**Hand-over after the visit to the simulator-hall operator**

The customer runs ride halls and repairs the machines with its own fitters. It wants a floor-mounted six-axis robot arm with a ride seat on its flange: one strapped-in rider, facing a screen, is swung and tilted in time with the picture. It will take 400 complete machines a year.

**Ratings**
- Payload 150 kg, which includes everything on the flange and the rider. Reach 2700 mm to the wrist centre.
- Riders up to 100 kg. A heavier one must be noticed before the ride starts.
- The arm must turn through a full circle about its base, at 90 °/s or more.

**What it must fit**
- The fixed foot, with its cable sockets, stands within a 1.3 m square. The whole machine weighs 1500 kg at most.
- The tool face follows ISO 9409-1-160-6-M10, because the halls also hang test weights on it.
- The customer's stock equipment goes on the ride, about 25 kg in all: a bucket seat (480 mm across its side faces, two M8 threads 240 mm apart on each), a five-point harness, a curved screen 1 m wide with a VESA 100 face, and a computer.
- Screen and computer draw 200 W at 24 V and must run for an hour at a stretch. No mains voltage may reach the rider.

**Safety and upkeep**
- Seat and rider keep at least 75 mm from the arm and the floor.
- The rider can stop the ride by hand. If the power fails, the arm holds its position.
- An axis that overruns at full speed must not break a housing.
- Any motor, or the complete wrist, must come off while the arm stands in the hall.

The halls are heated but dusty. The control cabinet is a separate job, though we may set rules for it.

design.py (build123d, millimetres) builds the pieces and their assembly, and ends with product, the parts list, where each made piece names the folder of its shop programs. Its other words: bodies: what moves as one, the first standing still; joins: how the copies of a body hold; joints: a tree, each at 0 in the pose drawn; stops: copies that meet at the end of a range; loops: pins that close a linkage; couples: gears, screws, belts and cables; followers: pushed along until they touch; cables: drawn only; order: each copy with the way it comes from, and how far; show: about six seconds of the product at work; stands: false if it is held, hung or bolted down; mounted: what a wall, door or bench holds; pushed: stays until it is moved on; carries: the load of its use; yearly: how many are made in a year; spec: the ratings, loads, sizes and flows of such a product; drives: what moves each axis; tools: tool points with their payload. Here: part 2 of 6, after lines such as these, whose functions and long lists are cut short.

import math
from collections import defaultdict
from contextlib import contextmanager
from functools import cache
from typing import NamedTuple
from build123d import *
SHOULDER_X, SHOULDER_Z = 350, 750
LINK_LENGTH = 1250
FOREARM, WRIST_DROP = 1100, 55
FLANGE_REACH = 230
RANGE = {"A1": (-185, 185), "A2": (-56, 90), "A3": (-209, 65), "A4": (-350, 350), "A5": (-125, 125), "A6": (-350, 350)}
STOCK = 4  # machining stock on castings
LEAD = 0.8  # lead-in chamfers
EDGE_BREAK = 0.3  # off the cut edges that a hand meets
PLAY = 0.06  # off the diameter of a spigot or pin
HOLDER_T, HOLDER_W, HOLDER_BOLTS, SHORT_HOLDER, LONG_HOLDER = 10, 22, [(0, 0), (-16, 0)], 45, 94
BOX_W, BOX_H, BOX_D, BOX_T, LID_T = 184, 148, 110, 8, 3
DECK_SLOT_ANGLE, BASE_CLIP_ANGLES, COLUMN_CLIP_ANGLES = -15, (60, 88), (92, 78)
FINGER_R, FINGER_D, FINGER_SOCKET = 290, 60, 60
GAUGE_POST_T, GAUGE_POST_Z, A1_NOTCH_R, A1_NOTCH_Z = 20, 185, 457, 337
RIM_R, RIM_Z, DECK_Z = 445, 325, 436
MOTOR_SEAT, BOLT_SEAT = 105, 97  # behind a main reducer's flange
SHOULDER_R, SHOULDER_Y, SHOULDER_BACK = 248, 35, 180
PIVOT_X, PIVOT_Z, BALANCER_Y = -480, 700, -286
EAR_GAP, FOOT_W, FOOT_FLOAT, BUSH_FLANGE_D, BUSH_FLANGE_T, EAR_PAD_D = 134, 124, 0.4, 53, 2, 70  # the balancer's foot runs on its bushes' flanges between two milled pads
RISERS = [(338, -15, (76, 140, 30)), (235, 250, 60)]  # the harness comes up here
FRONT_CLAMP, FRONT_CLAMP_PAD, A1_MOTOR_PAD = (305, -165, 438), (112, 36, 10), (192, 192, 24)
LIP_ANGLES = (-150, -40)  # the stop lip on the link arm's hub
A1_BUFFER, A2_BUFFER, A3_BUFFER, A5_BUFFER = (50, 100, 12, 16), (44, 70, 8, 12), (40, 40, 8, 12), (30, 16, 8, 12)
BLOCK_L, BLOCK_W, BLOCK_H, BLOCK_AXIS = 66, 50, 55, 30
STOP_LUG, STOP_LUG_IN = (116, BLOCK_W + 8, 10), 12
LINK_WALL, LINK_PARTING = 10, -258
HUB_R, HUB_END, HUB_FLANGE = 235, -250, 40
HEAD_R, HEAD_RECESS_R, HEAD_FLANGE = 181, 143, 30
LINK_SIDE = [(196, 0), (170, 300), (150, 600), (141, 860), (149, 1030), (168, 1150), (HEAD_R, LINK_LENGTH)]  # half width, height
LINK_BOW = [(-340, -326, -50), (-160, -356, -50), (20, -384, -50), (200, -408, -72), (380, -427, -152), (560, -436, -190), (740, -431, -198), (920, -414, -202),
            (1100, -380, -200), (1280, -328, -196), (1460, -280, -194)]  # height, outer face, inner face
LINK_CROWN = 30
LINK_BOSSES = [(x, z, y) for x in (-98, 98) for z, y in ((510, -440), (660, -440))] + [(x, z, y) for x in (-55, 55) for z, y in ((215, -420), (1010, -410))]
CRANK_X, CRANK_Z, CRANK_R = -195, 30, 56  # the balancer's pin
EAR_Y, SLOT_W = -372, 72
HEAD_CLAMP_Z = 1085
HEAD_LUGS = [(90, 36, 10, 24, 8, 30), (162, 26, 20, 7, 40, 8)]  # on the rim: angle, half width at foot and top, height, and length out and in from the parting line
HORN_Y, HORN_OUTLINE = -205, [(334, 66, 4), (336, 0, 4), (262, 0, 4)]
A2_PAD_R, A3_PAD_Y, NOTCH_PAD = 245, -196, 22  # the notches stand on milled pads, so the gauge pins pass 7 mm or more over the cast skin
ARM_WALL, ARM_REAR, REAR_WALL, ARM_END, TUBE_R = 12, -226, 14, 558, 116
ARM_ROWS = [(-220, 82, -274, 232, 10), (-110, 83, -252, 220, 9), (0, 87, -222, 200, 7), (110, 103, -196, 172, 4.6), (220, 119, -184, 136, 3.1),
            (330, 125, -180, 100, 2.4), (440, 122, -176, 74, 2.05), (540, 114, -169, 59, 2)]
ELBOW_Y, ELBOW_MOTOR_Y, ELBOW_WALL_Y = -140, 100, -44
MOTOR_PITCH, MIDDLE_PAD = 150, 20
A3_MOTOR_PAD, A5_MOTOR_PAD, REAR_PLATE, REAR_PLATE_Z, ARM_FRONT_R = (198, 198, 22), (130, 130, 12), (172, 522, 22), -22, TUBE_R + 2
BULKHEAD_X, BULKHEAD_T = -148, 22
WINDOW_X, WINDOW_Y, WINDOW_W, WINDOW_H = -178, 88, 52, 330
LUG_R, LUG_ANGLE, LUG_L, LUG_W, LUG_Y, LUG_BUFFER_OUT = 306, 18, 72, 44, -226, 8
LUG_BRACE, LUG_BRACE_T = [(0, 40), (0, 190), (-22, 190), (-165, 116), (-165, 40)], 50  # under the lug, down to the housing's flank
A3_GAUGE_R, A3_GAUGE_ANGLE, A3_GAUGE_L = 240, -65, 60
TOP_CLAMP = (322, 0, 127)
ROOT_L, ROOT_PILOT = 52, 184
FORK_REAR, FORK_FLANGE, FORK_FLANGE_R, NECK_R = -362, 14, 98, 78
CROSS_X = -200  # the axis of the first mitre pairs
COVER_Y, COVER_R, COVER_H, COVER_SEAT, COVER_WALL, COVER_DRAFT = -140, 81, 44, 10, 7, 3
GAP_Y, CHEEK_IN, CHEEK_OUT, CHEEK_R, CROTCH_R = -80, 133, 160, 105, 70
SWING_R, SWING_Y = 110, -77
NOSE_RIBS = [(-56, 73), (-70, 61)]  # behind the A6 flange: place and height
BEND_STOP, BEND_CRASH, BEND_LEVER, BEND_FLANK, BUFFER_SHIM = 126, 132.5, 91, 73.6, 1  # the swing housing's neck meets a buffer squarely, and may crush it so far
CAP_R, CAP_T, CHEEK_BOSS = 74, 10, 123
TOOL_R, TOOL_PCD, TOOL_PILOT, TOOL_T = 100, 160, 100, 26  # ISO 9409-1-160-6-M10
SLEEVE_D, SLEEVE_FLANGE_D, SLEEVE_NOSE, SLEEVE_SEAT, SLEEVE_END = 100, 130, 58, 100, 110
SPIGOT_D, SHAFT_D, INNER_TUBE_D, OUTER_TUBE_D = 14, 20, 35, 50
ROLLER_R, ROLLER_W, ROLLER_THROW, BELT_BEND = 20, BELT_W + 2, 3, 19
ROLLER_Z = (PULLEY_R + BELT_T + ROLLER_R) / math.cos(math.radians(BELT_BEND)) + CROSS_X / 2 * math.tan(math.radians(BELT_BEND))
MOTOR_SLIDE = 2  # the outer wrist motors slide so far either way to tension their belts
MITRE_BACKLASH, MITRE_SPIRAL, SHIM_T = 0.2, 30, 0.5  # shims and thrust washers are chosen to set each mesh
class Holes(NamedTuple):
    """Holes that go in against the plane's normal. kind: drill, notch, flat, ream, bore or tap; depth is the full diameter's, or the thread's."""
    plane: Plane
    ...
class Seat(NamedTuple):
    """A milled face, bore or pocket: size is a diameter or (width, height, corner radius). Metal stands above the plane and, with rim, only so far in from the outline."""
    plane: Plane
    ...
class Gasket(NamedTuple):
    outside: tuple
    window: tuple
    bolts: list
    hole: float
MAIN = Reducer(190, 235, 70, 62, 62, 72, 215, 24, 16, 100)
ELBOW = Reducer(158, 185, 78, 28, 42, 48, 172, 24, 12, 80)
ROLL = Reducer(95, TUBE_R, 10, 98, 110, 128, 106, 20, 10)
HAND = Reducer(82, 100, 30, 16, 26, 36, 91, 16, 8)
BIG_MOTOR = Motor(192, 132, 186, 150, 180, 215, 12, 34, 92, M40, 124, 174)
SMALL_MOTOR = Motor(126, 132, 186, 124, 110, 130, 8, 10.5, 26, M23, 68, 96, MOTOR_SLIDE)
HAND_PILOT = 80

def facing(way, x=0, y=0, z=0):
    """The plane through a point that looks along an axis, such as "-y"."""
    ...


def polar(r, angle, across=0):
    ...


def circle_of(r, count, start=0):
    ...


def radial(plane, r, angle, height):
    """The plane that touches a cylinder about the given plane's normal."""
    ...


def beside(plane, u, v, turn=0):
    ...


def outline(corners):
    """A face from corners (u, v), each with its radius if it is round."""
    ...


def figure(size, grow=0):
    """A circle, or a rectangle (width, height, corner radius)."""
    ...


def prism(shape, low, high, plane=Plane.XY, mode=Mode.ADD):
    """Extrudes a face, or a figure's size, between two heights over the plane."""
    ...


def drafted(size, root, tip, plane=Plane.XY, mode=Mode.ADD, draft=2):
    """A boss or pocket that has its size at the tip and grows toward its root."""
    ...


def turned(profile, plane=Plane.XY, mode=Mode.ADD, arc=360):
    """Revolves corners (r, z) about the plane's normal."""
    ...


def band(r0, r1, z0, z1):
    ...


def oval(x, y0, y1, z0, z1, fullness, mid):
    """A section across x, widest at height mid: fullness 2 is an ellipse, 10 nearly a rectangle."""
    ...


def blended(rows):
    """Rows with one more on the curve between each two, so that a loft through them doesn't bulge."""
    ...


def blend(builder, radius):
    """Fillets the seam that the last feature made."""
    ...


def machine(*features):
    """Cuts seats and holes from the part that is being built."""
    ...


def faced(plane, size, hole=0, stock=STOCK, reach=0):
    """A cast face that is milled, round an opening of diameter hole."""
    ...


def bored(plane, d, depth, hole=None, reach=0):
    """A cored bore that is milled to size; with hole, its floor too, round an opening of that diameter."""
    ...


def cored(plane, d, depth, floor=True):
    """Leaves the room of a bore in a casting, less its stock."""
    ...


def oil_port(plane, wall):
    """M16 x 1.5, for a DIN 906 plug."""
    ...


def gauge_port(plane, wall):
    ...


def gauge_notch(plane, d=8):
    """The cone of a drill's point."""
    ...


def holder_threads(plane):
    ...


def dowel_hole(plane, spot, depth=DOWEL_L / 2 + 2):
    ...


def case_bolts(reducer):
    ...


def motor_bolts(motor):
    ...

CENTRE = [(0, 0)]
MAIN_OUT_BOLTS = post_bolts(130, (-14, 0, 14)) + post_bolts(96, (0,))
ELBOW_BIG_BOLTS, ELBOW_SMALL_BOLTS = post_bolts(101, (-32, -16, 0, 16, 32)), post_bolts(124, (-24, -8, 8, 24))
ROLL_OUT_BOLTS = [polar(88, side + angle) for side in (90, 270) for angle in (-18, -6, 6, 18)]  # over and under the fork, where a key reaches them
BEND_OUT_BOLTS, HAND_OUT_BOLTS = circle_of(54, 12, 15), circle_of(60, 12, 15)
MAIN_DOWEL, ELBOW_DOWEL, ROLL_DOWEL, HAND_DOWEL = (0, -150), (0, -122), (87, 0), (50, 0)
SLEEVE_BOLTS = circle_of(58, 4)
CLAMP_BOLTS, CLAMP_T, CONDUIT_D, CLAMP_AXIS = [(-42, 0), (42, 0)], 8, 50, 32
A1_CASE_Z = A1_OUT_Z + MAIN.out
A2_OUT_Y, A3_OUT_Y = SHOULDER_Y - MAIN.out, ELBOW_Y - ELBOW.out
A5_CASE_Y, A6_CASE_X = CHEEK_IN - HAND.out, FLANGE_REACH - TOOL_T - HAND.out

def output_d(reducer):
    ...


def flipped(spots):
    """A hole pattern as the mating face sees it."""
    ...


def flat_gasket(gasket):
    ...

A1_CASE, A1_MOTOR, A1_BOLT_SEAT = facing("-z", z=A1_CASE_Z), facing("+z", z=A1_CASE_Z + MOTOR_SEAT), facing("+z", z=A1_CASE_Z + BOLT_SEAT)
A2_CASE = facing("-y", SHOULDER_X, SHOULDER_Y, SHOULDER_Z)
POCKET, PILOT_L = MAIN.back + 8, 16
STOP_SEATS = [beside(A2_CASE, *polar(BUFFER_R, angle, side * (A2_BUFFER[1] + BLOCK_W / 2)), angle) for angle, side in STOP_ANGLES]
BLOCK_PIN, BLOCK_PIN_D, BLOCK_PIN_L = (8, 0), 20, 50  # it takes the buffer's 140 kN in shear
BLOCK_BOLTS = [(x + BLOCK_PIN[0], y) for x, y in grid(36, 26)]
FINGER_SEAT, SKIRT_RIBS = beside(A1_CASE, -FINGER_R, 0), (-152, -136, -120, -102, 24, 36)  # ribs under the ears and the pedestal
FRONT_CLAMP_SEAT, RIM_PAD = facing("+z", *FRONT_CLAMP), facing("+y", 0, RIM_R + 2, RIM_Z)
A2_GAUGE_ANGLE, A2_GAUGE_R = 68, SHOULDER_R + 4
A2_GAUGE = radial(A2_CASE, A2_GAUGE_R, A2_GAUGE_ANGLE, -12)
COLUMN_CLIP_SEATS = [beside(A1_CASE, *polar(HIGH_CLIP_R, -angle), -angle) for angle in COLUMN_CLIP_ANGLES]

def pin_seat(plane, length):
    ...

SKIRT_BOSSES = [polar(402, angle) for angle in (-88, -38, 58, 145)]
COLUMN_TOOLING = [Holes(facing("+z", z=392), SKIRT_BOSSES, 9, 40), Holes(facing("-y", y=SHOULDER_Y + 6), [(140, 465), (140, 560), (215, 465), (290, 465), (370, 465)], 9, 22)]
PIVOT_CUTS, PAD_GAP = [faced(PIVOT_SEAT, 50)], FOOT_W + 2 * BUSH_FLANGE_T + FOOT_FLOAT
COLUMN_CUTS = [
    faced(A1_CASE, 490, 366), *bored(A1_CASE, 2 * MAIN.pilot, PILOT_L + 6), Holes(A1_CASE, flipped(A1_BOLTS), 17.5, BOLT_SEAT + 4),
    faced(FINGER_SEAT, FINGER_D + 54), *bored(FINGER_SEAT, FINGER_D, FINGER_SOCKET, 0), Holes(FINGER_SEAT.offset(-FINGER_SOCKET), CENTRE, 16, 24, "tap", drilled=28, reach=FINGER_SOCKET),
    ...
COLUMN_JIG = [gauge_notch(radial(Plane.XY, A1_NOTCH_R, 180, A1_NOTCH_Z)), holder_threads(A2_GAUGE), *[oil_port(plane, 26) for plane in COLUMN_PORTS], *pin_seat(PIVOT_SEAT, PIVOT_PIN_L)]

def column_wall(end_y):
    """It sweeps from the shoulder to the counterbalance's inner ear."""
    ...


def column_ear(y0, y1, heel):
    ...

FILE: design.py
@cache
def column_casting():
    with BuildPart() as column:
        turned([(0, RIM_Z), (RIM_R, RIM_Z), (RIM_R - 1, 354, 8), (302, DECK_Z, 40), (0, DECK_Z)])
        with BuildPart() as pedestal:
            prism(outline([(107, 350), (388, 350), (410, 450, 120), (514, 588), (107, 740)]), 10 - SHOULDER_BACK, -SHOULDER_Y - 6, Plane.XZ)
            fillet([edge for face in pedestal.faces().filter_by(Plane.XZ) for edge in face.edges() if edge.center().X > 385], 14)
        blend(column, 10)
        shoulder = facing("+y", SHOULDER_X, 0, SHOULDER_Z)
        turned([(0, SHOULDER_Y - STOCK), (SHOULDER_R, SHOULDER_Y - STOCK), (SHOULDER_R, SHOULDER_BACK, 8), (0, SHOULDER_BACK)], shoulder)
        near, far = BALANCER_Y - EAR_GAP / 2, BALANCER_Y + EAR_GAP / 2
        add([column_ear(near - 28, near, -215), column_ear(far, far + 26, -290)])
        blend(column, 10)
        add(column_wall(far + 14))
        turned([(0, far + 10), (26, far + 10), (25, far + 72, 8), (0, far + 72)], facing("+y", PIVOT_X, 0, PIVOT_Z))
        blend(column, 4)
        prism(outline([(-182, 352), (-204, 352), (-462, 610), (-440, 610)]), -far - 10, -near + 10, Plane.XZ)
        for way, y in (("+y", near), ("-y", far)):
            drafted(EAR_PAD_D, -2, (EAR_GAP - PAD_GAP) / 2 + STOCK, facing(way, PIVOT_X, y, PIVOT_Z))
        for seat in STOP_SEATS:
            prism(STOP_LUG, -64, STOCK, beside(seat, -STOP_LUG_IN, 0))
            blend(column, 10)
        prism((20, HOLDER_W + 6, 3), -41, STOCK, beside(A2_CASE, *polar(A2_GAUGE_R - 7, A2_GAUGE_ANGLE), A2_GAUGE_ANGLE))
        drafted((26, 30, 3), RIM_Z, RIM_Z + 24, beside(Plane.XY, 13.4 - A1_NOTCH_R, 0))
        drafted(FRONT_CLAMP_PAD, -62, STOCK, FRONT_CLAMP_SEAT)
        blend(column, 5)
        add([drafted(28, 360, 392, beside(Plane.XY, *spot), Mode.PRIVATE, 8) for spot in SKIRT_BOSSES])
        drafted(A1_MOTOR_PAD, -10, STOCK, A1_MOTOR)
        for y in (RIM_R - 4.9, 8.9 - RIM_R):
            drafted((150, 20, 3), RIM_Z, RIM_Z + 24, beside(Plane.XY, 0, y))
        # the skirt is hollow round the hub, the pedestal and the motor's recess open to the left
        turned([(0, RIM_Z), (429, RIM_Z), (428, 347, 6), (298, DECK_Z - 14, 20), (244, DECK_Z - 14, 10), (240, A1_CASE_Z - STOCK), (0, A1_CASE_Z - STOCK)], mode=Mode.SUBTRACT)
        turned([(0, STOCK), (FINGER_D / 2 + 18, STOCK), (FINGER_D / 2 + 19, -76), (20, -90), (0, -90)], FINGER_SEAT)
        webs = []
        for angle, end in ((180, FINGER_R), *[(angle, 432) for angle in SKIRT_RIBS + COLUMN_CLIP_ANGLES]):
            web = [(236, A1_CASE_Z + 5), (end, A1_CASE_Z + 5), (end, 350), (298, DECK_Z - 10), (236, DECK_Z - 10)]
            webs.append(prism(outline(web), -10, 10, Plane(Rot(0, 0, angle) * Plane.XZ.location), Mode.PRIVATE))
        add(webs)
        for seat in COLUMN_CLIP_SEATS:
            drafted((124, 24, 10), -16, STOCK, seat)
        cored(FINGER_SEAT, FINGER_D, FINGER_SOCKET)
        with BuildSketch(mode=Mode.PRIVATE) as hollow:
            add(outline([(121, 442, 10), (284, 442, 40), (376, 398, 8), (394, 456, 100), (498, 590), (121, 720)]))
            with Locations((SHOULDER_X, SHOULDER_Z)):
                Circle(SHOULDER_R + 1, mode=Mode.SUBTRACT)
            fillet(hollow.vertices().filter_by_position(Axis.Y, 510, 720), 4)
        prism(hollow.face(), -SHOULDER_BACK, -SHOULDER_Y - 26, Plane.XZ, Mode.SUBTRACT)
        floor = SHOULDER_Y + BOLT_SEAT + STOCK
        turned([(0, floor + 8), (132, floor + 8), (136, floor), (SHOULDER_R - 15, floor, 6), (SHOULDER_R - 13, SHOULDER_BACK + 1), (0, SHOULDER_BACK + 1)], shoulder, Mode.SUBTRACT)
        rib = outline([(148, floor - 2), (SHOULDER_R - 9, floor - 2), (SHOULDER_R - 9, SHOULDER_BACK - 8), (148, floor + 3)])
        add([prism(rib, -6, 6, Plane(shoulder.location * Rot(0, 0, angle) * Plane.XZ.location), Mode.PRIVATE) for angle in range(0, 360, 45)])
        for case in (A1_CASE, A2_CASE):
            turned([(0, STOCK + 1), (MAIN.pilot - STOCK, STOCK + 1), (MAIN.pilot - STOCK, -PILOT_L), (200, -PILOT_L - 6, 8), (200, -POCKET, 6), (0, -POCKET)], case, Mode.SUBTRACT)
            cored(case, BIG_MOTOR.pilot, MOTOR_SEAT + 6, floor=False)
        for x, y, size in RISERS:
            prism(size, RIM_Z, DECK_Z + 2, beside(Plane.XY, x, y), Mode.SUBTRACT)
    return column.part


def make_column():
    with BuildPart() as column:
        add(column_casting())
        machine(*COLUMN_TOOLING, *PIVOT_CUTS, *COLUMN_CUTS, *COLUMN_JIG)
    return column.part


BLOCK_BACK = -22
BLOCK_CUTS = [Holes(Plane.XY.offset(BLOCK_H), BLOCK_BOLTS, 13, BLOCK_H + 1), Holes(facing("-z"), [BLOCK_PIN], BLOCK_PIN_D, BLOCK_PIN_L / 2 + 1, "ream"),
              *[Holes(facing(way, 0, y, BLOCK_AXIS), CENTRE, 8, 13, "tap", drilled=16) for way, y in (("+y", BLOCK_W / 2), ("-y", -BLOCK_W / 2))]]


def make_stop_block():
    with BuildPart() as block:
        prism(outline(band(BLOCK_BACK, BLOCK_BACK + BLOCK_L, -BLOCK_W / 2, BLOCK_W / 2)), 0, BLOCK_H)
        machine(*BLOCK_CUTS)
    return block.part


# ================================================================ link arm
HUB_FACE, HUB_SEAT = facing("+y", y=A2_OUT_Y + 6), facing("+y", y=A2_OUT_Y)
HEAD_FACE, HEAD_SEAT = facing("+y", 0, A3_OUT_Y + 4, LINK_LENGTH), facing("+y", 0, A3_OUT_Y, LINK_LENGTH)
HEAD_FLOOR = facing("-y", 0, A3_OUT_Y - HEAD_FLANGE, LINK_LENGTH)
HEAD_CLAMP_SEAT = beside(HEAD_FLOOR, 0, HEAD_CLAMP_Z - LINK_LENGTH)
CRANK_SEAT, CRANK_PIN_L = facing("-y", CRANK_X, EAR_Y + 22, CRANK_Z), 130
LINK_TOOLING = [Holes(facing("-y", x, y, z), CENTRE, 10, 12, "tap", drilled=34) for x, z, y in LINK_BOSSES]
LINK_VENTS = [Holes(facing("+y", y=-194), [(x, -z) for x, z, _ in LINK_BOSSES if z > 600], 8.5, 26),  # in line with four bosses
              Holes(facing("+y", y=22), [polar(254, angle) for angle in (50, 130)], 9, 96)]  # tooling holes
A2_PAD = radial(Plane.XZ, A2_PAD_R, A2_GAUGE_ANGLE, LONG_HOLDER - A2_GAUGE.origin.Y)
A3_PAD = beside(facing("+y", 0, A3_PAD_Y, LINK_LENGTH), *polar(A3_GAUGE_R, -A3_GAUGE_ANGLE))
LINK_CUTS = [
    faced(HUB_FACE, 2 * HUB_R + 4, 130, reach=52), Seat(HUB_FACE, output_d(MAIN), 6, rim=102, lead=LEAD),
    Holes(HUB_SEAT, flipped(MAIN_OUT_BOLTS), 20, HUB_FLANGE + 6, "tap"), dowel_hole(HUB_SEAT, flipped([MAIN_DOWEL])[0]),
    faced(HEAD_FACE, 2 * HEAD_R - 28), Seat(HEAD_FACE, output_d(ELBOW), 4, lead=LEAD), dowel_hole(HEAD_SEAT, flipped([ELBOW_DOWEL])[0]),
    Holes(HEAD_SEAT, flipped(ELBOW_BIG_BOLTS), 17.5, HEAD_FLANGE + 5), Holes(HEAD_SEAT, flipped(ELBOW_SMALL_BOLTS), 11, HEAD_FLANGE + 5),
    faced(HEAD_FLOOR, 2 * HEAD_RECESS_R - 12, 140, reach=160), faced(beside(HEAD_CLAMP_SEAT, 0, 12), (128, 84, 40), reach=160),
    Holes(facing("+y", 0, -196, HEAD_CLAMP_Z), CLAMP_BOLTS, 8, 30, "tap", reach=14), faced(CRANK_SEAT, 50, stock=38),
    Seat(beside(facing("+y", y=A2_PAD.origin.Y + NOTCH_PAD / 2 + 2), *polar(A2_PAD_R + 12, -A2_GAUGE_ANGLE), -A2_GAUGE_ANGLE), (24, 56, 11), NOTCH_PAD + 4, rim=8, reach=10),
    faced(A3_PAD, NOTCH_PAD + 18),
]
LINK_JIG = [*pin_seat(CRANK_SEAT, CRANK_PIN_L), gauge_notch(A2_PAD), gauge_notch(A3_PAD)]


def link_side(inset, lug):
    """The link arm's outline seen along its axes; the lug takes the counterbalance's pin."""
    with BuildSketch() as side:
        with BuildLine():
            points = [(w - inset, z) for w, z in LINK_SIDE]
            for sign, (w, z) in ((1, points[-1]), (-1, points[0])):
                Spline([(sign * u, v) for u, v in points], tangents=[(0, 1), (0, 1)])
                ThreePointArc((w, z), (0, z + sign * w), (-w, z))
        make_face()
        if lug:
            r, centre = CRANK_R - inset, Vector(CRANK_X, CRANK_Z)
            with BuildLine():
                nose = [centre + polar(r, angle) for angle in (155, 200, 245)]
                ThreePointArc(*nose)
                Polyline(nose[0], centre + polar(r, 155, -260), centre + polar(r, 245, 100), nose[2])
            make_face()
            for spot, radius in (((-190, 190), 200), ((-198, -30), 40)):
                fillet(side.vertices().sort_by_distance((*spot, 0))[0], radius + inset)
    return side.face()


def link_bow(inset):
    """Sections between the crowned outer face and the flat inner face."""
    sections = []
    for z, outer, inner in LINK_BOW:
        a, b, edge = outer + inset, inner - inset, 270
        with BuildSketch(Plane.XY.offset(z)) as section:
            with BuildLine():
                ThreePointArc((-edge, a + LINK_CROWN), (0, a), (edge, a + LINK_CROWN))
                Polyline((edge, a + LINK_CROWN), (edge, b), (-edge, b), (-edge, a + LINK_CROWN))
            make_face()
        sections.append(section.sketch.face())
    return sections


def link_body(wall):
    """The link arm's skin, or with a wall the room inside it."""
    with BuildPart() as body:
        loft([Plane.XZ.offset(-y) * link_side(wall + inset, lug=not wall) for y, inset in ((-20, 5), (LINK_PARTING, 0), (-460, 5))], ruled=True)
        loft(link_bow(wall), mode=Mode.INTERSECT)
        for y, radius in ((-440, 26), (-185, 18)):
            skin = body.faces().sort_by_distance((0, y, 650))[0]
            fillet(skin.edges(), radius - wall)
    return body.part


@cache
def link_room():
    with BuildPart() as room:
        add(link_body(LINK_WALL))
        prism(outline(band(-300, 300, -500, A2_OUT_Y - HUB_FLANGE - 12)), -200, HEAD_CLAMP_Z - 18, mode=Mode.INTERSECT)
    return room.part


def head_recess(grow):
    with BuildSketch() as recess:
        Circle(HEAD_RECESS_R + grow)
        with Locations((0, -130)):
            RectangleRounded(140 + 2 * grow, 140 + 2 * grow, 40 + grow)
        fillet(recess.vertices().filter_by_position(Axis.Y, -140, -100), 50 - grow)
    return recess.face()


def stop_horn(side):
    """Its outline on the parting line. The stop face lies square to the buffer, a degree past A3's range."""
    angle, across = LUG_ANGLE - RANGE["A3"][1] - 1, (LUG_Y - LINK_PARTING) * math.tan(math.radians(2)) - LUG_W / 2 - A3_BUFFER[1]
    corners = [(*polar(r, angle, across - back), radius) for r, back, radius in HORN_OUTLINE]
    return outline([(side * x, LINK_LENGTH + z, radius) for x, z, radius in corners[::side]])


@cache
def link_arm_casting():
    with BuildPart() as link:
        add(link_body(0))
        with BuildPart(mode=Mode.SUBTRACT):  # the mouth for the conduit
            prism(outline([(-460, 177), (HUB_END, -55, 60), (HUB_END, -300), (-460, -300)]), -300, 300, Plane.YZ)
            prism(outline([(-300, -34), (-150, -34, 50), (-90, 56, 80), (60, 88, 200), (300, 20), (300, -300), (-300, -300)]), 0, 500, Plane.XZ, Mode.INTERSECT)
        face = HUB_FACE.origin.Y + STOCK
        turned([(0, face), (HUB_R, face), (HUB_R - 2, -100, 80), (186, -205), (0, -205)], beside(facing("+y"), 0, 0, 90))
        turned([(225, -85), (266, -60), (266, 22), (240, 22), (240, face - 8), (225, face - 8)], beside(facing("+y"), 0, 0, -LIP_ANGLES[1]), arc=LIP_ANGLES[1] - LIP_ANGLES[0])
        drafted(2 * HEAD_R - 36, -24, STOCK, HEAD_FACE)
        for angle, foot, top, height, outward, inward in HEAD_LUGS:
            lug = outline([(HEAD_R - 10, -foot), (HEAD_R + height, -top, 6), (HEAD_R + height, top, 6), (HEAD_R - 10, foot)])
            for length in (outward, -inward):
                extrude(beside(facing("-y", 0, LINK_PARTING, LINK_LENGTH), 0, 0, angle) * lug, length, taper=3)
        for x, z, y in LINK_BOSSES:
            drafted(30, -18, 0, facing("-y", x, y, z), draft=15)
            blend(link, 4)
        for length in (8, LINK_PARTING - HORN_Y):
            extrude([facing("-y", y=LINK_PARTING) * stop_horn(side) for side in (1, -1)], length, taper=2)
        drafted((NOTCH_PAD, NOTCH_PAD, 3), HUB_R - A2_PAD_R - 4, STOCK, A2_PAD)
        drafted(NOTCH_PAD, -9, STOCK, A3_PAD, draft=10)
        add(link_room(), mode=Mode.SUBTRACT)
        floor = A2_OUT_Y - HUB_FLANGE
        turned([(0, face + 1), (70, face + 1), (70, floor), (160, floor, 8), (174, floor + 20, 8), (212, floor + 20, 14), (217, -96, 30), (168, -207), (0, -207)], facing("+y"), Mode.SUBTRACT)
        turned([(0, -186), (34, -186, 20), (34, 30, 3), (0, 30)], CRANK_SEAT)
        prism(outline([(-300, -300), (-10, -300), (-10, 54), (-130, 54), (-130, 150, 20), (-300, 150)]), -HUB_END, SLOT_W - HUB_END, Plane.XZ, Mode.SUBTRACT)
        loft([HEAD_FLOOR.offset(STOCK) * head_recess(0), HEAD_FLOOR.offset(200) * head_recess(8)], ruled=True, mode=Mode.SUBTRACT)
        drafted(152, STOCK + 1, -8, HEAD_FLOOR, Mode.SUBTRACT, 15)
    return link.part


def make_link_arm():
    with BuildPart() as link:
        add(link_arm_casting())
        machine(*LINK_TOOLING, *LINK_VENTS, *LINK_CUTS, *LINK_JIG)
    return link.part


# ================================================================ arm housing
A3_CASE, A3_MOTOR = facing("-y", y=ELBOW_Y), facing("+y", y=ELBOW_MOTOR_Y)
ARM_FRONT, BULKHEAD = facing("+x", ARM_END, 0, -WRIST_DROP), facing("-x", BULKHEAD_X, 0, -WRIST_DROP)
WRIST_MOTOR_SEATS = {axis: facing("-x", ARM_REAR - MIDDLE_PAD * (row == 0), 0, row * MOTOR_PITCH - WRIST_DROP) for axis, row in (("A4", 1), ("A5", 0), ("A6", -1))}
WINDOW = facing("+y", WINDOW_X, WINDOW_Y, -WRIST_DROP)
BELT_COVER = (WINDOW_W + 40, WINDOW_H + 40, 14)
WINDOW_BOLTS = [(u * (WINDOW_W / 2 + 11), v * WINDOW_H / 2) for u in (-1, 1) for v in (-1, 0, 1)]
TOP_CLAMP_SEAT = facing("+z", *TOP_CLAMP)
LUG = beside(Plane.XZ, *polar(LUG_R, LUG_ANGLE), LUG_ANGLE)
LUG_SEATS = [radial(beside(LUG, LUG_BUFFER_OUT, 0), LUG_W / 2, angle, -LUG_Y) for angle in (90, -90)]
LUG_CLIP_SEAT = beside(radial(LUG, LUG_L / 2, 0, -LUG_Y), 0, -8, -90)

ELBOW_POCKET, ELBOW_SEAL = ELBOW.back + 4, (45, 62, 8)
REAR_BEARING = (OUTER_TUBE_D, 72, 12)
RETAINER_D, RETAINER_BORE, RETAINER_T, RETAINER_BOLTS = 100, 66, 2, circle_of(45, 3, 60)
ARM_GAUGE, ARM_PORT = beside(facing("+y", y=ELBOW_Y + A3_GAUGE_L / 2), *polar(A3_GAUGE_R, -A3_GAUGE_ANGLE)), radial(A3_CASE, ELBOW.flange + 1, 90, -26)
ARM_TOOLING = [Holes(facing("-y", y=-85), [(-186, 96), (-178, -200)], 6.6, 32)]  # they hold the casting on the machine and are plugged afterwards


def pilot_seat(seat, slides):
    """The bore for a wrist motor's pilot; it is oblong where the motor slides."""
    pilot = SMALL_MOTOR.pilot
    return [Seat(beside(seat, 0, 0, 90), (pilot + 2 * MOTOR_SLIDE, pilot, pilot / 2), 20, rim=STOCK + MOTOR_SLIDE)] if slides else bored(seat, pilot, 40)


ARM_CUTS = [
    faced(A3_CASE, 380, 300, reach=38), *bored(A3_CASE, 2 * ELBOW.pilot, PILOT_L + 4), faced(A3_CASE.offset(-ELBOW_POCKET), 2 * ELBOW.pilot - STOCK, reach=ELBOW_POCKET),
    Seat(A3_CASE.offset(-ELBOW_POCKET), ELBOW_SEAL[1], ELBOW_SEAL[2], lead=LEAD), Seat(A3_CASE.offset(-ELBOW_POCKET - 16), 50, above=8),
    Holes(A3_CASE, case_bolts(ELBOW), 12, 26, "tap", reach=36),
    faced(A3_MOTOR, (208, 208, 22)), *bored(A3_MOTOR, BIG_MOTOR.pilot, 40), Holes(A3_MOTOR, motor_bolts(BIG_MOTOR), 12, 24, "tap"),
    faced(WINDOW, (100, 380, 14)), Holes(WINDOW, WINDOW_BOLTS, 6, 12, "tap", reach=14),
    faced(ARM_FRONT, 250, 150, stock=6), Seat(ARM_FRONT, ROOT_PILOT, 6, rim=10, lead=LEAD), Holes(ARM_FRONT, case_bolts(ROLL), 10, 24, "tap"),
    *[cut for row, seat in zip((1, 0, -1), WRIST_MOTOR_SEATS.values()) for cut in (
        faced(beside(seat, 0, -20 * row), (260, 200 if row else 170, 40)), *pilot_seat(seat, row), Holes(seat, motor_bolts(SMALL_MOTOR), 8, 21, "tap"))],
    faced(BULKHEAD, RETAINER_D + 2, 56, stock=24, reach=78), Seat(BULKHEAD, REAR_BEARING[1], REAR_BEARING[2], rim=6, lead=LEAD),
    *[faced(beside(BULKHEAD, 0, row * MOTOR_PITCH), 92, reach=82) for row in (1, -1)],  # room for the motors' pulleys
]
ELBOW_BARREL = [(0, STOCK), (ELBOW.flange - 1, STOCK), (ELBOW.flange - 1, ELBOW_Y - ELBOW_WALL_Y + 30), (ELBOW.pilot + 10, ELBOW_Y - ELBOW_WALL_Y), (0, ELBOW_Y - ELBOW_WALL_Y)]
ARM_JIG = [*[Holes(seat, CENTRE, 8, 15, "tap") for seat in LUG_SEATS], Holes(TOP_CLAMP_SEAT, CLAMP_BOLTS, 8, 15, "tap"), gauge_port(ARM_GAUGE, A3_GAUGE_L),
           oil_port(ARM_PORT, 30), Holes(LUG_CLIP_SEAT, CENTRE, 6, 13, "tap"), Holes(BULKHEAD, RETAINER_BOLTS, 4, 10, "tap")]


def arm_sections(wall):
    return [oval(x, wall - w, w - wall, z0 + wall, z1 - wall, n, -WRIST_DROP) for x, w, z0, z1, n in blended(ARM_ROWS)]


def arm_room(width, start, end):
    with BuildPart() as room:
        loft(arm_sections(ARM_WALL))
        prism((width, 700, 10), start, end, facing("+x"), Mode.INTERSECT)
    return room.part


@cache
def arm_housing_casting():
    with BuildPart() as arm:
        loft(arm_sections(0))
        turned(band(0, ELBOW.flange + 1, ELBOW_Y + 20, STOCK), beside(A3_CASE, 0, 0, 180))
        blend(arm, 14)
        drafted(A3_MOTOR_PAD, -36, STOCK, A3_MOTOR)
        blend(arm, 6)
        turned([(0, -50), (TUBE_R - 8, -50), (ARM_FRONT_R, -30), (ARM_FRONT_R, STOCK), (0, STOCK)], ARM_FRONT)
        prism(REAR_PLATE, ARM_REAR - STOCK, ARM_REAR + 18, facing("+x", z=REAR_PLATE_Z))
        drafted(A5_MOTOR_PAD, -MIDDLE_PAD, STOCK, WRIST_MOTOR_SEATS["A5"])
        drafted(BELT_COVER, -24, STOCK, WINDOW)
        blend(arm, 4)
        prism((LUG_L, LUG_W, 8), 20, 24 - LUG_Y, LUG)
        blend(arm, 12)
        prism(outline([(170, 20), (LUG_R, 20), (LUG_R, 172), (250, 172), (170, 120)]), -10, 10, Plane(Plane.XZ.location * Rot(0, 0, LUG_ANGLE) * Plane.XZ.location))
        prism(outline(LUG_BRACE), -LUG_BRACE_T / 2, LUG_BRACE_T / 2, Plane(LUG.location * Plane.YZ.location))
        drafted((80, 30, 14), -A3_GAUGE_L / 2, -2, beside(A3_CASE, *polar(A3_GAUGE_R - 25, A3_GAUGE_ANGLE), A3_GAUGE_ANGLE))
        drafted(22, -4, A3_GAUGE_L / 2, beside(A3_CASE, *polar(A3_GAUGE_R, A3_GAUGE_ANGLE)))
        drafted((112, 36, 18), -56, 0, TOP_CLAMP_SEAT, draft=5)
        add(arm_room(400, BULKHEAD_X + BULKHEAD_T, ARM_END - 40), mode=Mode.SUBTRACT)
        prism((116, 414, 50), ARM_REAR + REAR_WALL, BULKHEAD_X - STOCK, facing("+x", z=4 - WRIST_DROP))
        prism((116, 400, 56), ARM_REAR + REAR_WALL, BULKHEAD_X - STOCK, facing("+x", z=2 - WRIST_DROP), Mode.SUBTRACT)
        add(arm_room(124, ARM_REAR + REAR_WALL, BULKHEAD_X - STOCK), mode=Mode.SUBTRACT)
        turned(ELBOW_BARREL, A3_CASE)
        drafted(A3_MOTOR_PAD, -36, STOCK, A3_MOTOR)
        cored(A3_CASE, 2 * ELBOW.pilot, ELBOW_POCKET)
        turned(band(ELBOW.pilot - 18, ELBOW.pilot + 6, -ELBOW_POCKET - 2, -PILOT_L), A3_CASE, Mode.SUBTRACT)  # the oil's way round the reducer
        cored(A3_MOTOR, BIG_MOTOR.pilot, 40, floor=False)
        prism(ROOT_PILOT - 16, -45, STOCK, ARM_FRONT, Mode.SUBTRACT)
        prism((WINDOW_W, WINDOW_H, 14), -60, STOCK, WINDOW, Mode.SUBTRACT)
        prism(RETAINER_BORE - 1, -BULKHEAD_T - 1, STOCK, BULKHEAD, Mode.SUBTRACT)
        for axis, seat in WRIST_MOTOR_SEATS.items():
            cored(seat, SMALL_MOTOR.pilot, 40 if axis == "A5" else 20, floor=False)
    return arm.part


def make_arm_housing():
    with BuildPart() as arm:
        add(arm_housing_casting())
        machine(*ARM_TOOLING, *ARM_CUTS, *ARM_JIG)
    return arm.part


def make_bearing_retainer():  # it clamps the A4 tube's fixed bearing in the bulkhead
    with BuildPart() as retainer:
        turned(band(RETAINER_BORE / 2, RETAINER_D / 2, 0, RETAINER_T))
        machine(Holes(Plane.XY.offset(RETAINER_T), RETAINER_BOLTS, 4.5, RETAINER_T))
    return retainer.part


BELT_GASKET = Gasket(BELT_COVER, (WINDOW_W, WINDOW_H, 14), WINDOW_BOLTS, 6.6)


def make_belt_gasket():
    return flat_gasket(BELT_GASKET)


def make_belt_cover():
    with BuildPart() as cover:
        prism(BELT_COVER, 0, LID_T)
        machine(Holes(Plane.XY.offset(LID_T), WINDOW_BOLTS, 6.6, LID_T))
    return cover.part


# ================================================================ wrist housings
ROOT_SEAL, ROOT_WEB = (OUTER_TUBE_D, 72, 8), 10
ROOT_OUTSIDE = [(ROOT_PILOT / 2 - LEAD, -5), ((ROOT_PILOT - PLAY) / 2, LEAD - 5), ((ROOT_PILOT - PLAY) / 2, 0), (TUBE_R - 1.5, 0), (TUBE_R, 1.5), (TUBE_R, ROOT_L - 1.5), (TUBE_R - 1.5, ROOT_L)]
ROOT_INSIDE = [(ROLL.pilot + LEAD, ROOT_L), (ROLL.pilot, ROOT_L - LEAD), (ROLL.pilot, ROOT_L - ROLL.back - 1), (88, ROOT_L - ROLL.back - 1), (88, ROOT_WEB),
               (ROOT_SEAL[1] / 2 + LEAD, ROOT_WEB), (ROOT_SEAL[1] / 2, ROOT_WEB - LEAD), (ROOT_SEAL[1] / 2, ROOT_WEB - ROOT_SEAL[2]), (28, ROOT_WEB - ROOT_SEAL[2]), (28, -5)]
ROOT_PORT, A4_GAUGE = radial(Plane.XY, TUBE_R, 0, 25), radial(Plane.XY, TUBE_R - 1, 90, ROLL.out + FORK_FLANGE / 2 - SHORT_HOLDER)
ROOT_JIG = [Holes(Plane.XY.offset(ROOT_L), case_bolts(ROLL), 11, ROOT_L + 1), oil_port(ROOT_PORT, 30)]


def make_wrist_root():
    with BuildPart() as root:
        turned(ROOT_OUTSIDE + ROOT_INSIDE)
        machine(*ROOT_JIG)
    return root.part


FORK_BACK, FORK_BOLT_SEAT = facing("-x", FORK_REAR), facing("+x", FORK_REAR + FORK_FLANGE)
COVER_FACE, CHEEK = facing("-y", CROSS_X / 2, COVER_Y), facing("+y", y=CHEEK_OUT)
NECK_APEX, CROSS_APEX, BEND_APEX = facing("-x", CROSS_X), facing("-y", CROSS_X), facing("-y")
NECK_DEPTH = CROSS_X - SLEEVE_SEAT - FORK_REAR
COVER_BOLTS = [(x, side * 73.5) for x in (-84, -28, 28, 84) for side in (-1, 1)] + [(end * (u - CROSS_X / 2), v) for end in (-1, 1) for u, v in (polar(73.5, a) for a in (-52, 0, 52))]
FORK_PORTS = [facing(way, CROSS_X - 30, 0, z) for way, z in (("+z", CROTCH_R + 6), ("-z", -CROTCH_R - 6))]

FORK_GAUGE = beside(CHEEK.offset(-2), 4 - SWING_R, 0)
BEND_SEAT = BEND_FLANK + A5_BUFFER[1] + BUFFER_SHIM
FORK_BUFFERS = [Plane(Rot(0, side * BEND_STOP, 0) * facing(way, BEND_LEVER, 0, -side * BEND_SEAT).location) for side, way in ((1, "+z"), (-1, "-z"))]
ROLLER_SEAT = beside(BEND_APEX.offset(SLEEVE_SEAT), CROSS_X / 2 + ROLLER_THROW, ROLLER_Z)


def sleeve_seat(apex, deep):
    seat = apex.offset(SLEEVE_SEAT)
    return [*bored(seat, SLEEVE_D, 44), Holes(seat, SLEEVE_BOLTS, 6, 12, "tap", reach=deep)]


def stadium(r):
    """The outline round both cross axes of the fork."""
    return 2 * r - CROSS_X, 2 * r, r


FORK_TOOLING = [Holes(CHEEK.offset(-2), [polar(93, angle) for angle in (-57, -40, 40, 57)], 6.6, 23)]
CHEEK_INSIDE, (NECK_BORE, NECK_THREADS) = faced(facing("-y", y=CHEEK_IN), CHEEK_BOSS + 2), sleeve_seat(NECK_APEX, NECK_DEPTH)
FORK_CUTS = [
    faced(COVER_FACE, stadium(COVER_R + 8)), Seat(COVER_FACE, stadium(66), -COVER_Y - SLEEVE_SEAT, rim=20), faced(COVER_FACE.offset(COVER_Y + SLEEVE_SEAT), stadium(64)),
    *[cut for apex in (CROSS_APEX, BEND_APEX) for cut in sleeve_seat(apex, -COVER_Y - SLEEVE_SEAT)], Holes(COVER_FACE, COVER_BOLTS, 6, 12, "tap"),
    faced(CHEEK, 2 * CAP_R + 10, 60), *bored(CHEEK, HAND_PILOT, 32), Holes(CHEEK, BEND_OUT_BOLTS, 9, 32), dowel_hole(CHEEK, HAND_DOWEL, 33),
    faced(FORK_BACK, 216, 110, stock=6), *bored(FORK_BACK, SLEEVE_FLANGE_D + 2, NECK_DEPTH, 88), NECK_BORE,
    Holes(FORK_BACK, ROLL_OUT_BOLTS, 11, FORK_FLANGE + 3), dowel_hole(FORK_BACK, flipped([ROLL_DOWEL])[0], FORK_FLANGE + 4),
]
FORK_JIG = [NECK_THREADS, gauge_port(FORK_GAUGE, CHEEK_OUT - CHEEK_IN - STOCK), *[Holes(seat, CENTRE, 8, 14, "tap") for seat in FORK_BUFFERS], *[oil_port(port, 34) for port in FORK_PORTS],
            Holes(ROLLER_SEAT, CENTRE, 8, SLEEVE_SEAT + GAP_Y + 3, "tap"), gauge_notch(facing("+z", FORK_REAR + FORK_FLANGE / 2, 0, FORK_FLANGE_R))]
BACK_FACING = band(NECK_R + 2, FORK_FLANGE_R + 5, 0, 6)  # under the heads of the fork's screws
# x, right, left, half height, fullness
FORK_ROWS = [(-322, -76, 76, 76, 2), (-290, -96, 100, 75, 2.6), (-250, -120, 130, 73, 3.8), (-205, -128, 150, 71, 5.5), (-165, -128, 154, 70, 7), (-120, -128, 154, 70, 8)]


def swing_nose(end, grow=0):
    """The profile of the swing housing's neck and flange, along A6."""
    return [(0, 0), (71 + grow, 0), (74 + grow, 108, 20), (HAND.flange + grow, 153 - grow, 8), (HAND.flange + grow, end), (0, end)]


def fork_gap():
    """The room in which the swing housing turns."""
    with BuildPart() as gap:
        prism(outline([(CROSS_X - 10, GAP_Y - 2, 25), (150, GAP_Y - 2), (150, CHEEK_IN + STOCK), (CROSS_X - 10, CHEEK_IN + STOCK, 25)]), -130, 130)
        prism(2 * CROTCH_R, -200, 200, CROSS_APEX, Mode.SUBTRACT)
        prism(outline([(-30, -140), (-10, -140), (16, -60), (16, 60), (-10, 140), (-30, 140)]), -200, 200, CROSS_APEX, Mode.SUBTRACT)
    return gap.part


@cache
def wrist_fork_casting():
    with BuildPart() as fork:
        loft([oval(x, y0, y1, -h, h, n, 0) for x, y0, y1, h, n in blended(FORK_ROWS)])
        add(fork_gap(), mode=Mode.SUBTRACT)
        turned([(0, STOCK), (FORK_FLANGE_R, STOCK), (FORK_FLANGE_R, -FORK_FLANGE - 2), (NECK_R, -FORK_FLANGE - 3), (NECK_R, -44), (60, -75), (0, -75)], FORK_BACK)
        with BuildPart() as case:
            prism(stadium(COVER_R), COVER_Y - GAP_Y, STOCK, COVER_FACE)
            fillet(case.faces().sort_by(Axis.Y)[-1].edges(), 12)
        with BuildPart() as cheek:
            slope = math.degrees(math.asin((CHEEK_R - 56) / 165))
            with BuildSketch(CHEEK.offset(-2)):
                with BuildLine():
                    (x0, z0), (x1, z1) = polar(CHEEK_R, 90 + slope), polar(56, 90 + slope)
                    ThreePointArc((x0, z0), (CHEEK_R, 0), (x0, -z0))
                    ThreePointArc((x1 - 165, z1), (-221, 0), (x1 - 165, -z1))
                    for side in (1, -1):
                        Line((x0, side * z0), (x1 - 165, side * z1))
                make_face()
            extrude(amount=CHEEK_IN + STOCK + 2 - CHEEK_OUT)
            fillet(cheek.faces().sort_by(Axis.Y)[-1].edges(), 6)
        blend(fork, 8)
        drafted(2 * CAP_R + 4, -4, STOCK, CHEEK)
        drafted(CHEEK_BOSS, -20, CHEEK_IN - STOCK - CHEEK_OUT, CHEEK)
        for port in FORK_PORTS:
            drafted(30, -10, 0, port, draft=20)
        half = A5_BUFFER[0] / 2 + 3
        wedge = [polar(BEND_LEVER + along, BEND_STOP, BEND_SEAT + deep) for along, deep in ((-half, 0), (half, 0), (half, 12))]
        prism(outline(wedge + flipped(wedge[::-1])), -half, half, Plane.XZ)
        for side in (1, -1):  # the crotch is hollowed for the nose, so that the buffers have their whole stroke
            turned(swing_nose(FLANGE_REACH, 2), Plane(Rot(0, side * BEND_CRASH, 0) * NOSE_APEX.location), Mode.SUBTRACT)
        prism(stadium(66 - STOCK), COVER_Y + SLEEVE_SEAT + STOCK, STOCK, COVER_FACE, Mode.SUBTRACT)
        cored(FORK_BACK, SLEEVE_FLANGE_D + 2, NECK_DEPTH)
        turned([(0, -132), (28, -132, 10), (55, -100, 20), (55, -64, 10), (39, -30, 10), (39, 20, 10), (47, 31, 5), (47, 110), (0, 110)], CROSS_APEX, Mode.SUBTRACT)
        cored(NECK_APEX.offset(SLEEVE_SEAT), SLEEVE_D, SLEEVE_SEAT, floor=False)
        cored(BEND_APEX.offset(SLEEVE_SEAT), SLEEVE_D, 30, floor=False)
        cored(CHEEK, HAND_PILOT, 32, floor=False)
    return fork.part


def make_wrist_fork():
    with BuildPart() as fork:
        add(wrist_fork_casting())
        machine(*FORK_TOOLING, *FORK_CUTS, CHEEK_INSIDE, *FORK_JIG)
        turned(BACK_FACING, FORK_BOLT_SEAT, Mode.SUBTRACT)
    return fork.part


SEGMENT_R, SEGMENT_W, SEGMENT_T, SEGMENT_ARC = 89, 17, 5, 42
SEGMENT_JIG = [Holes(Plane.XY.offset(SEGMENT_T), ROLL_OUT_BOLTS[:4], 10.5, SEGMENT_T + 1)]


def make_washer_segment():  # it spreads four screws' 190 kN over the fork's cast flange, at 190 MPa
    with BuildPart() as segment:
        with BuildSketch():
            with BuildLine(mode=Mode.PRIVATE):
                middle = CenterArc((0, 0), SEGMENT_R, 90 - SEGMENT_ARC / 2, SEGMENT_ARC)
            SlotArc(middle, SEGMENT_W)
        extrude(amount=SEGMENT_T)
        machine(*SEGMENT_JIG)
    return segment.part


COVER_PORT = facing("+z", 50, 0, COVER_H)  # the belts run dry, and are checked through this plug
COVER_CUTS = [faced(facing("-z"), stadium(COVER_R + 12), stock=6), Holes(facing("-z"), COVER_BOLTS, 6.6, COVER_SEAT + 2),
              Holes(Plane.XY.offset(COVER_H), COVER_BOLTS, 19, COVER_H - COVER_SEAT, "flat"), Holes(COVER_PORT, CENTRE, 24, 0.5, "flat")]
COVER_JIG = [oil_port(COVER_PORT, 20)]


@cache
def wrist_cover_casting():
    with BuildPart() as cover:
        extrude(Plane.XY.offset(-STOCK) * figure(stadium(COVER_R)), COVER_H + STOCK, taper=COVER_DRAFT)
        fillet(cover.faces().sort_by(Axis.Z)[-1].edges(), 27)
        with BuildPart(mode=Mode.SUBTRACT) as room:
            extrude(Plane.XY.offset(-STOCK) * figure(stadium(59)), COVER_H + STOCK - COVER_WALL, taper=COVER_DRAFT)
            fillet(room.faces().sort_by(Axis.Z)[-1].edges(), 10)
    return cover.part


WRIST_GASKET = Gasket(stadium(COVER_R), stadium(66), COVER_BOLTS, 6.6)


def make_wrist_gasket():
    return flat_gasket(WRIST_GASKET)


def make_wrist_cover():
    with BuildPart() as cover:
        add(wrist_cover_casting())
        machine(*COVER_CUTS, *COVER_JIG)
    return cover.part


A5_CASE, A6_CASE = facing("+y", y=A5_CASE_Y), facing("+x", A6_CASE_X)
SWING_RIM, SWING_SIDE, NOSE_APEX = facing("+y", y=CHEEK_IN - 2), facing("-y", y=SWING_Y), facing("+x")
SUPPORT_BEARING, BEND_SEAL, SUPPORT_NOSE = (90, 115, 13), (SLEEVE_D, 120, 8), 53  # the bearing runs in the gears' oil, behind the seal
HAND_POCKET = HAND.back + 1
SWING_PORT, SWING_GAUGE = facing("-z", 0, -42, -74.5), radial(A6_CASE, HAND.flange + 7, 0, -14)
SKIRT = SWING_RIM.origin.Y - A5_CASE_Y
SWING_CUTS = [
    faced(SWING_RIM, 2 * SWING_R + 16, 180), *bored(SWING_RIM, 2 * HAND.flange + 3, SKIRT, 150), *bored(A5_CASE, 2 * HAND.pilot, HAND_POCKET, 100),
    Holes(A5_CASE, case_bolts(HAND), 8, 16, "tap", reach=SKIRT),
    faced(beside(SWING_GAUGE, -2, 0), (60, 40, 10), reach=30), faced(SWING_SIDE, 170, 90), Seat(SWING_SIDE, BEND_SEAL[1], BEND_SEAL[2], rim=8, lead=LEAD),
    Seat(SWING_SIDE.offset(-BEND_SEAL[2]), SUPPORT_BEARING[1], -SWING_Y - BEND_SEAL[2] - SUPPORT_NOSE, rim=6, lead=0.5, reach=BEND_SEAL[2]),
    faced(A6_CASE, 220, 140), *bored(A6_CASE, 2 * HAND.pilot, HAND_POCKET, 120), Holes(A6_CASE, case_bolts(HAND), 8, 16, "tap", drilled=18.5),
    *bored(A6_CASE.offset(-HAND_POCKET), SLEEVE_FLANGE_D + 2, A6_CASE_X - HAND_POCKET - SLEEVE_SEAT, 88, reach=HAND_POCKET), *sleeve_seat(NOSE_APEX, A6_CASE_X - HAND_POCKET - SLEEVE_SEAT),
]
SWING_JIG = [holder_threads(SWING_GAUGE), gauge_notch(beside(SWING_RIM, FORK_GAUGE.origin.X, 0), 6), oil_port(SWING_PORT, 24)]


@cache
def swing_housing_casting():
    with BuildPart() as swing:
        rim = SWING_RIM.origin.Y + STOCK
        turned([(0, SWING_Y - STOCK), (73.5, SWING_Y - STOCK), (75, -7, 30), (SWING_R, 38, 36), (SWING_R, rim), (0, rim)], facing("+y"))
        turned(swing_nose(A6_CASE_X + STOCK), NOSE_APEX)
        blend(swing, 14)
        extrude(outline(band(A6_CASE_X - 42, A6_CASE_X - 1, 70, SWING_GAUGE.origin.Y + STOCK)), HOLDER_W / 2 + 2, both=True, taper=2)
        for y, top in NOSE_RIBS:
            for way in ("+z", "-z"):
                drafted((24, 8, 3), top - 24, top, facing(way, A6_CASE_X - 30, y), draft=3)
        cored(SWING_RIM, 2 * HAND.flange + 3, SKIRT)
        cored(A5_CASE, 2 * HAND.pilot, HAND_POCKET)
        turned([(0, -90), (53, -90), (53, -47), (57, -43), (57, 80), (0, 80)], facing("+y"), Mode.SUBTRACT)
        turned([(50, -10), (64, -2), (96, 40, 10), (96, 56, 5), (50, 56)], beside(facing("+y"), 0, 0, 55), Mode.SUBTRACT, 250)
        cored(A6_CASE, 2 * HAND.pilot, HAND_POCKET)
        cored(A6_CASE, SLEEVE_FLANGE_D + 2, A6_CASE_X - SLEEVE_SEAT)
        cored(A6_CASE, SLEEVE_D, A6_CASE_X, floor=False)
    return swing.part


def make_swing_housing():
    with BuildPart() as swing:
        add(swing_housing_casting())
        machine(*SWING_CUTS, *SWING_JIG)
    return swing.part


SPIGOT_R, CAP_SPIGOT = (HAND_PILOT - PLAY) / 2, CHEEK_OUT - CHEEK_IN + 4
CAP_OUTSIDE = [(SPIGOT_R - LEAD, -CAP_SPIGOT), (SPIGOT_R, LEAD - CAP_SPIGOT), (SPIGOT_R, 0), (CAP_R, 0), (CAP_R, CAP_T - 3), (CAP_R - 3, CAP_T)]
CAP_CUTS = [Holes(Plane.XY.offset(CAP_T), BEND_OUT_BOLTS, 9, CAP_T + 1)]


def make_cheek_cap():  # its spigot centres the A5 reducer in the fork
    with BuildPart() as cap:
        turned([(0, -CAP_SPIGOT), *CAP_OUTSIDE, (0, CAP_T)])
        machine(*CAP_CUTS)
    return cap.part


TOOL_BOLTS, TOOL_DOWEL, TOOL_BACK, TOOL_SUNK = circle_of(TOOL_PCD / 2, 6), (0, TOOL_PCD / 2), -35, 9
TOOL_GROOVES = [-12, -20, -28]
TOOL_CUTS = [Seat(facing("-z", z=-TOOL_T - 4), 147, above=5), Seat(facing("-z", z=-TOOL_T), 147, above=4, island=2 * SPIGOT_R),
             Holes(Plane.XY, HAND_OUT_BOLTS, 14, TOOL_SUNK, "flat"), dowel_hole(Plane.XY, TOOL_DOWEL), dowel_hole(facing("-z", z=-TOOL_T), HAND_DOWEL)]
TOOL_JIG = [Holes(Plane.XY, HAND_OUT_BOLTS, 9, 1 - TOOL_BACK), Holes(Plane.XY, TOOL_BOLTS, 10, 18, "tap", drilled=1 - TOOL_BACK),
            gauge_notch(radial(Plane.XY, TOOL_R, 0, SWING_GAUGE.origin.X + SHORT_HOLDER - FLANGE_REACH), 5)]
TOOL_OUTSIDE = [(TOOL_R - 1.5, TOOL_BACK), (TOOL_R, TOOL_BACK + 1.5), (TOOL_R, -1.5), (TOOL_R - 1.5, 0)]
TOOL_INSIDE = [(TOOL_PILOT / 2 + LEAD, 0), (TOOL_PILOT / 2, -LEAD), (TOOL_PILOT / 2, -8), (15, -8), (15, TOOL_BACK)]


def make_tool_flange():  # ISO 9409-1-160-6-M10
    with BuildPart() as flange:
        turned(TOOL_OUTSIDE + TOOL_INSIDE)
        for z in TOOL_GROOVES:
            turned(band(TOOL_R - 2, TOOL_R + 1, z, z + 3), mode=Mode.SUBTRACT)
            chamfer(flange.edges(Select.LAST).filter_by(GeomType.CIRCLE).group_by(SortBy.RADIUS)[-1], EDGE_BREAK)
        machine(*TOOL_CUTS, *TOOL_JIG)
    return flange.part


# ================================================================ wrist drive
SLEEVE_BEARING, SLEEVE_SEAL = (INNER_TUBE_D, 55, 10), (INNER_TUBE_D, 47, 7)
SEAL_FLOOR = SLEEVE_SEAT - SLEEVE_SEAL[2] - 2
SLEEVE_R, SEAT_R = (SLEEVE_D - PLAY / 3) / 2, SLEEVE_BEARING[1] / 2
SLEEVE_OUTSIDE = [(SLEEVE_R - LEAD, SLEEVE_NOSE), (SLEEVE_R, SLEEVE_NOSE + LEAD), (SLEEVE_R, SLEEVE_SEAT), (SLEEVE_FLANGE_D / 2, SLEEVE_SEAT),
                  (SLEEVE_FLANGE_D / 2, SLEEVE_END - LEAD), (SLEEVE_FLANGE_D / 2 - LEAD, SLEEVE_END)]
SLEEVE_INSIDE = [(SEAT_R + LEAD, SLEEVE_END), (SEAT_R, SLEEVE_END - LEAD), (SEAT_R, SLEEVE_SEAT), (SLEEVE_SEAL[1] / 2 + LEAD, SLEEVE_SEAT),
                 (SLEEVE_SEAL[1] / 2, SLEEVE_SEAT - LEAD), (SLEEVE_SEAL[1] / 2, SEAL_FLOOR), (22, SEAL_FLOOR), (22, SLEEVE_NOSE + SLEEVE_BEARING[2]),
                 (SEAT_R, SLEEVE_NOSE + SLEEVE_BEARING[2]), (SEAT_R, SLEEVE_NOSE + LEAD), (SEAT_R + LEAD, SLEEVE_NOSE)]
SLEEVE_CUTS = [Holes(Plane.XY.offset(SLEEVE_END), SLEEVE_BOLTS, 6.6, SLEEVE_END - SLEEVE_SEAT + 1)]
JOURNAL_R, JOURNAL_END = SUPPORT_BEARING[0] / 2, SUPPORT_NOSE + SUPPORT_BEARING[2] + 0.5
BEND_OUTSIDE = [(JOURNAL_R - LEAD, SUPPORT_NOSE), (JOURNAL_R, SUPPORT_NOSE + LEAD), (JOURNAL_R, JOURNAL_END), (SLEEVE_R - 1.2, JOURNAL_END), (SLEEVE_R, JOURNAL_END + 2), *SLEEVE_OUTSIDE[2:]]
BEND_INSIDE = [*SLEEVE_INSIDE, (SEAT_R + LEAD, SUPPORT_NOSE)]


def flanged_sleeve(profile):
    with BuildPart() as sleeve:
        turned(profile)
        machine(*SLEEVE_CUTS)
    return sleeve.part


def make_gear_sleeve():
    return flanged_sleeve(SLEEVE_OUTSIDE + SLEEVE_INSIDE)


def make_bend_sleeve():  # the swing housing's support bearing and its seal run on this one's ground nose
    return flanged_sleeve(BEND_OUTSIDE + BEND_INSIDE)


def cone_distance(gear):
    return gear.module * gear.teeth / math.sqrt(2)


def tooth_flank(gear):
    """Root, middle and tip of one involute flank of a tooth gap on the back cone: (half the gap, height over the pitch cone)."""
    r, pressure = cone_distance(gear), math.radians(20)
    base, points = r * math.cos(pressure), []
    for height in (-0.65 * gear.module, 0.25 * gear.module, 1.15 * gear.module):
        roll = math.acos(base / (r + height))
        angle = (math.pi * gear.module / 2 + MITRE_BACKLASH / 2) / (2 * r) + math.tan(roll) - roll - math.tan(pressure) + pressure
        points.append(((r + height) * math.sin(angle), (r + height) * math.cos(angle) - r))
    return points


def tooth_gap(gear):
    """The gap on the back cone; the spiral leans what lies off its middle a little aside."""
    heel, flank = cone_distance(gear), tooth_flank(gear)

    def leant(u, v):
        return u - gear.hand * math.tan(math.radians(MITRE_SPIRAL)) * (math.hypot(heel, u, v) - heel) * (1 + v / heel), v

    sides = [[leant(side * u, v) for u, v in ((flank[0][0], flank[0][0] - 1.3 * gear.module), *flank)] for side in (1, -1)]
    with BuildSketch() as gap:
        with BuildLine():
            for floor, *points in sides:
                ThreePointArc(*points)
                Line(points[0], floor)
            ThreePointArc(sides[0][0], leant(0, -1.3 * gear.module), sides[1][0])
            Line(sides[0][-1], sides[1][-1])
        make_face()
    return gap.face()


def gap_plane(gear, distance):
    """Where a tooth gap lies so far from the apex, on a spiral of constant angle."""
    twist = gear.hand * math.sqrt(2) * math.tan(math.radians(MITRE_SPIRAL)) * math.log(distance / (cone_distance(gear) - gear.face / 2))
    along = Vector(1, 0, 1).normalized()
    return Plane(Rot(0, 0, math.degrees(twist)) * Plane(along * distance, x_dir=(0, -1, 0), z_dir=along).location)


def mitre_blank(gear):
    """The outside of a mitre gear from its front face to its hub; the apex is the origin."""
    heel = cone_distance(gear)
    toe = 1 - gear.face / heel
    tip, root = polar(heel, 45, -gear.module), polar(heel, 45, 1.8 * gear.module)
    return [(toe * sum(tip) - gear.front, gear.front), (toe * tip[0], toe * tip[1]), tip, root, (gear.hub / 2, root[1]), (gear.hub / 2, gear.back)]


def mitre_bore(gear, stock=0):
    r = (gear.bore - gear.grip) / 2
    return [(r + 0.5, gear.back), (r - stock, gear.back - 0.5 - stock), (r - stock, gear.front)]
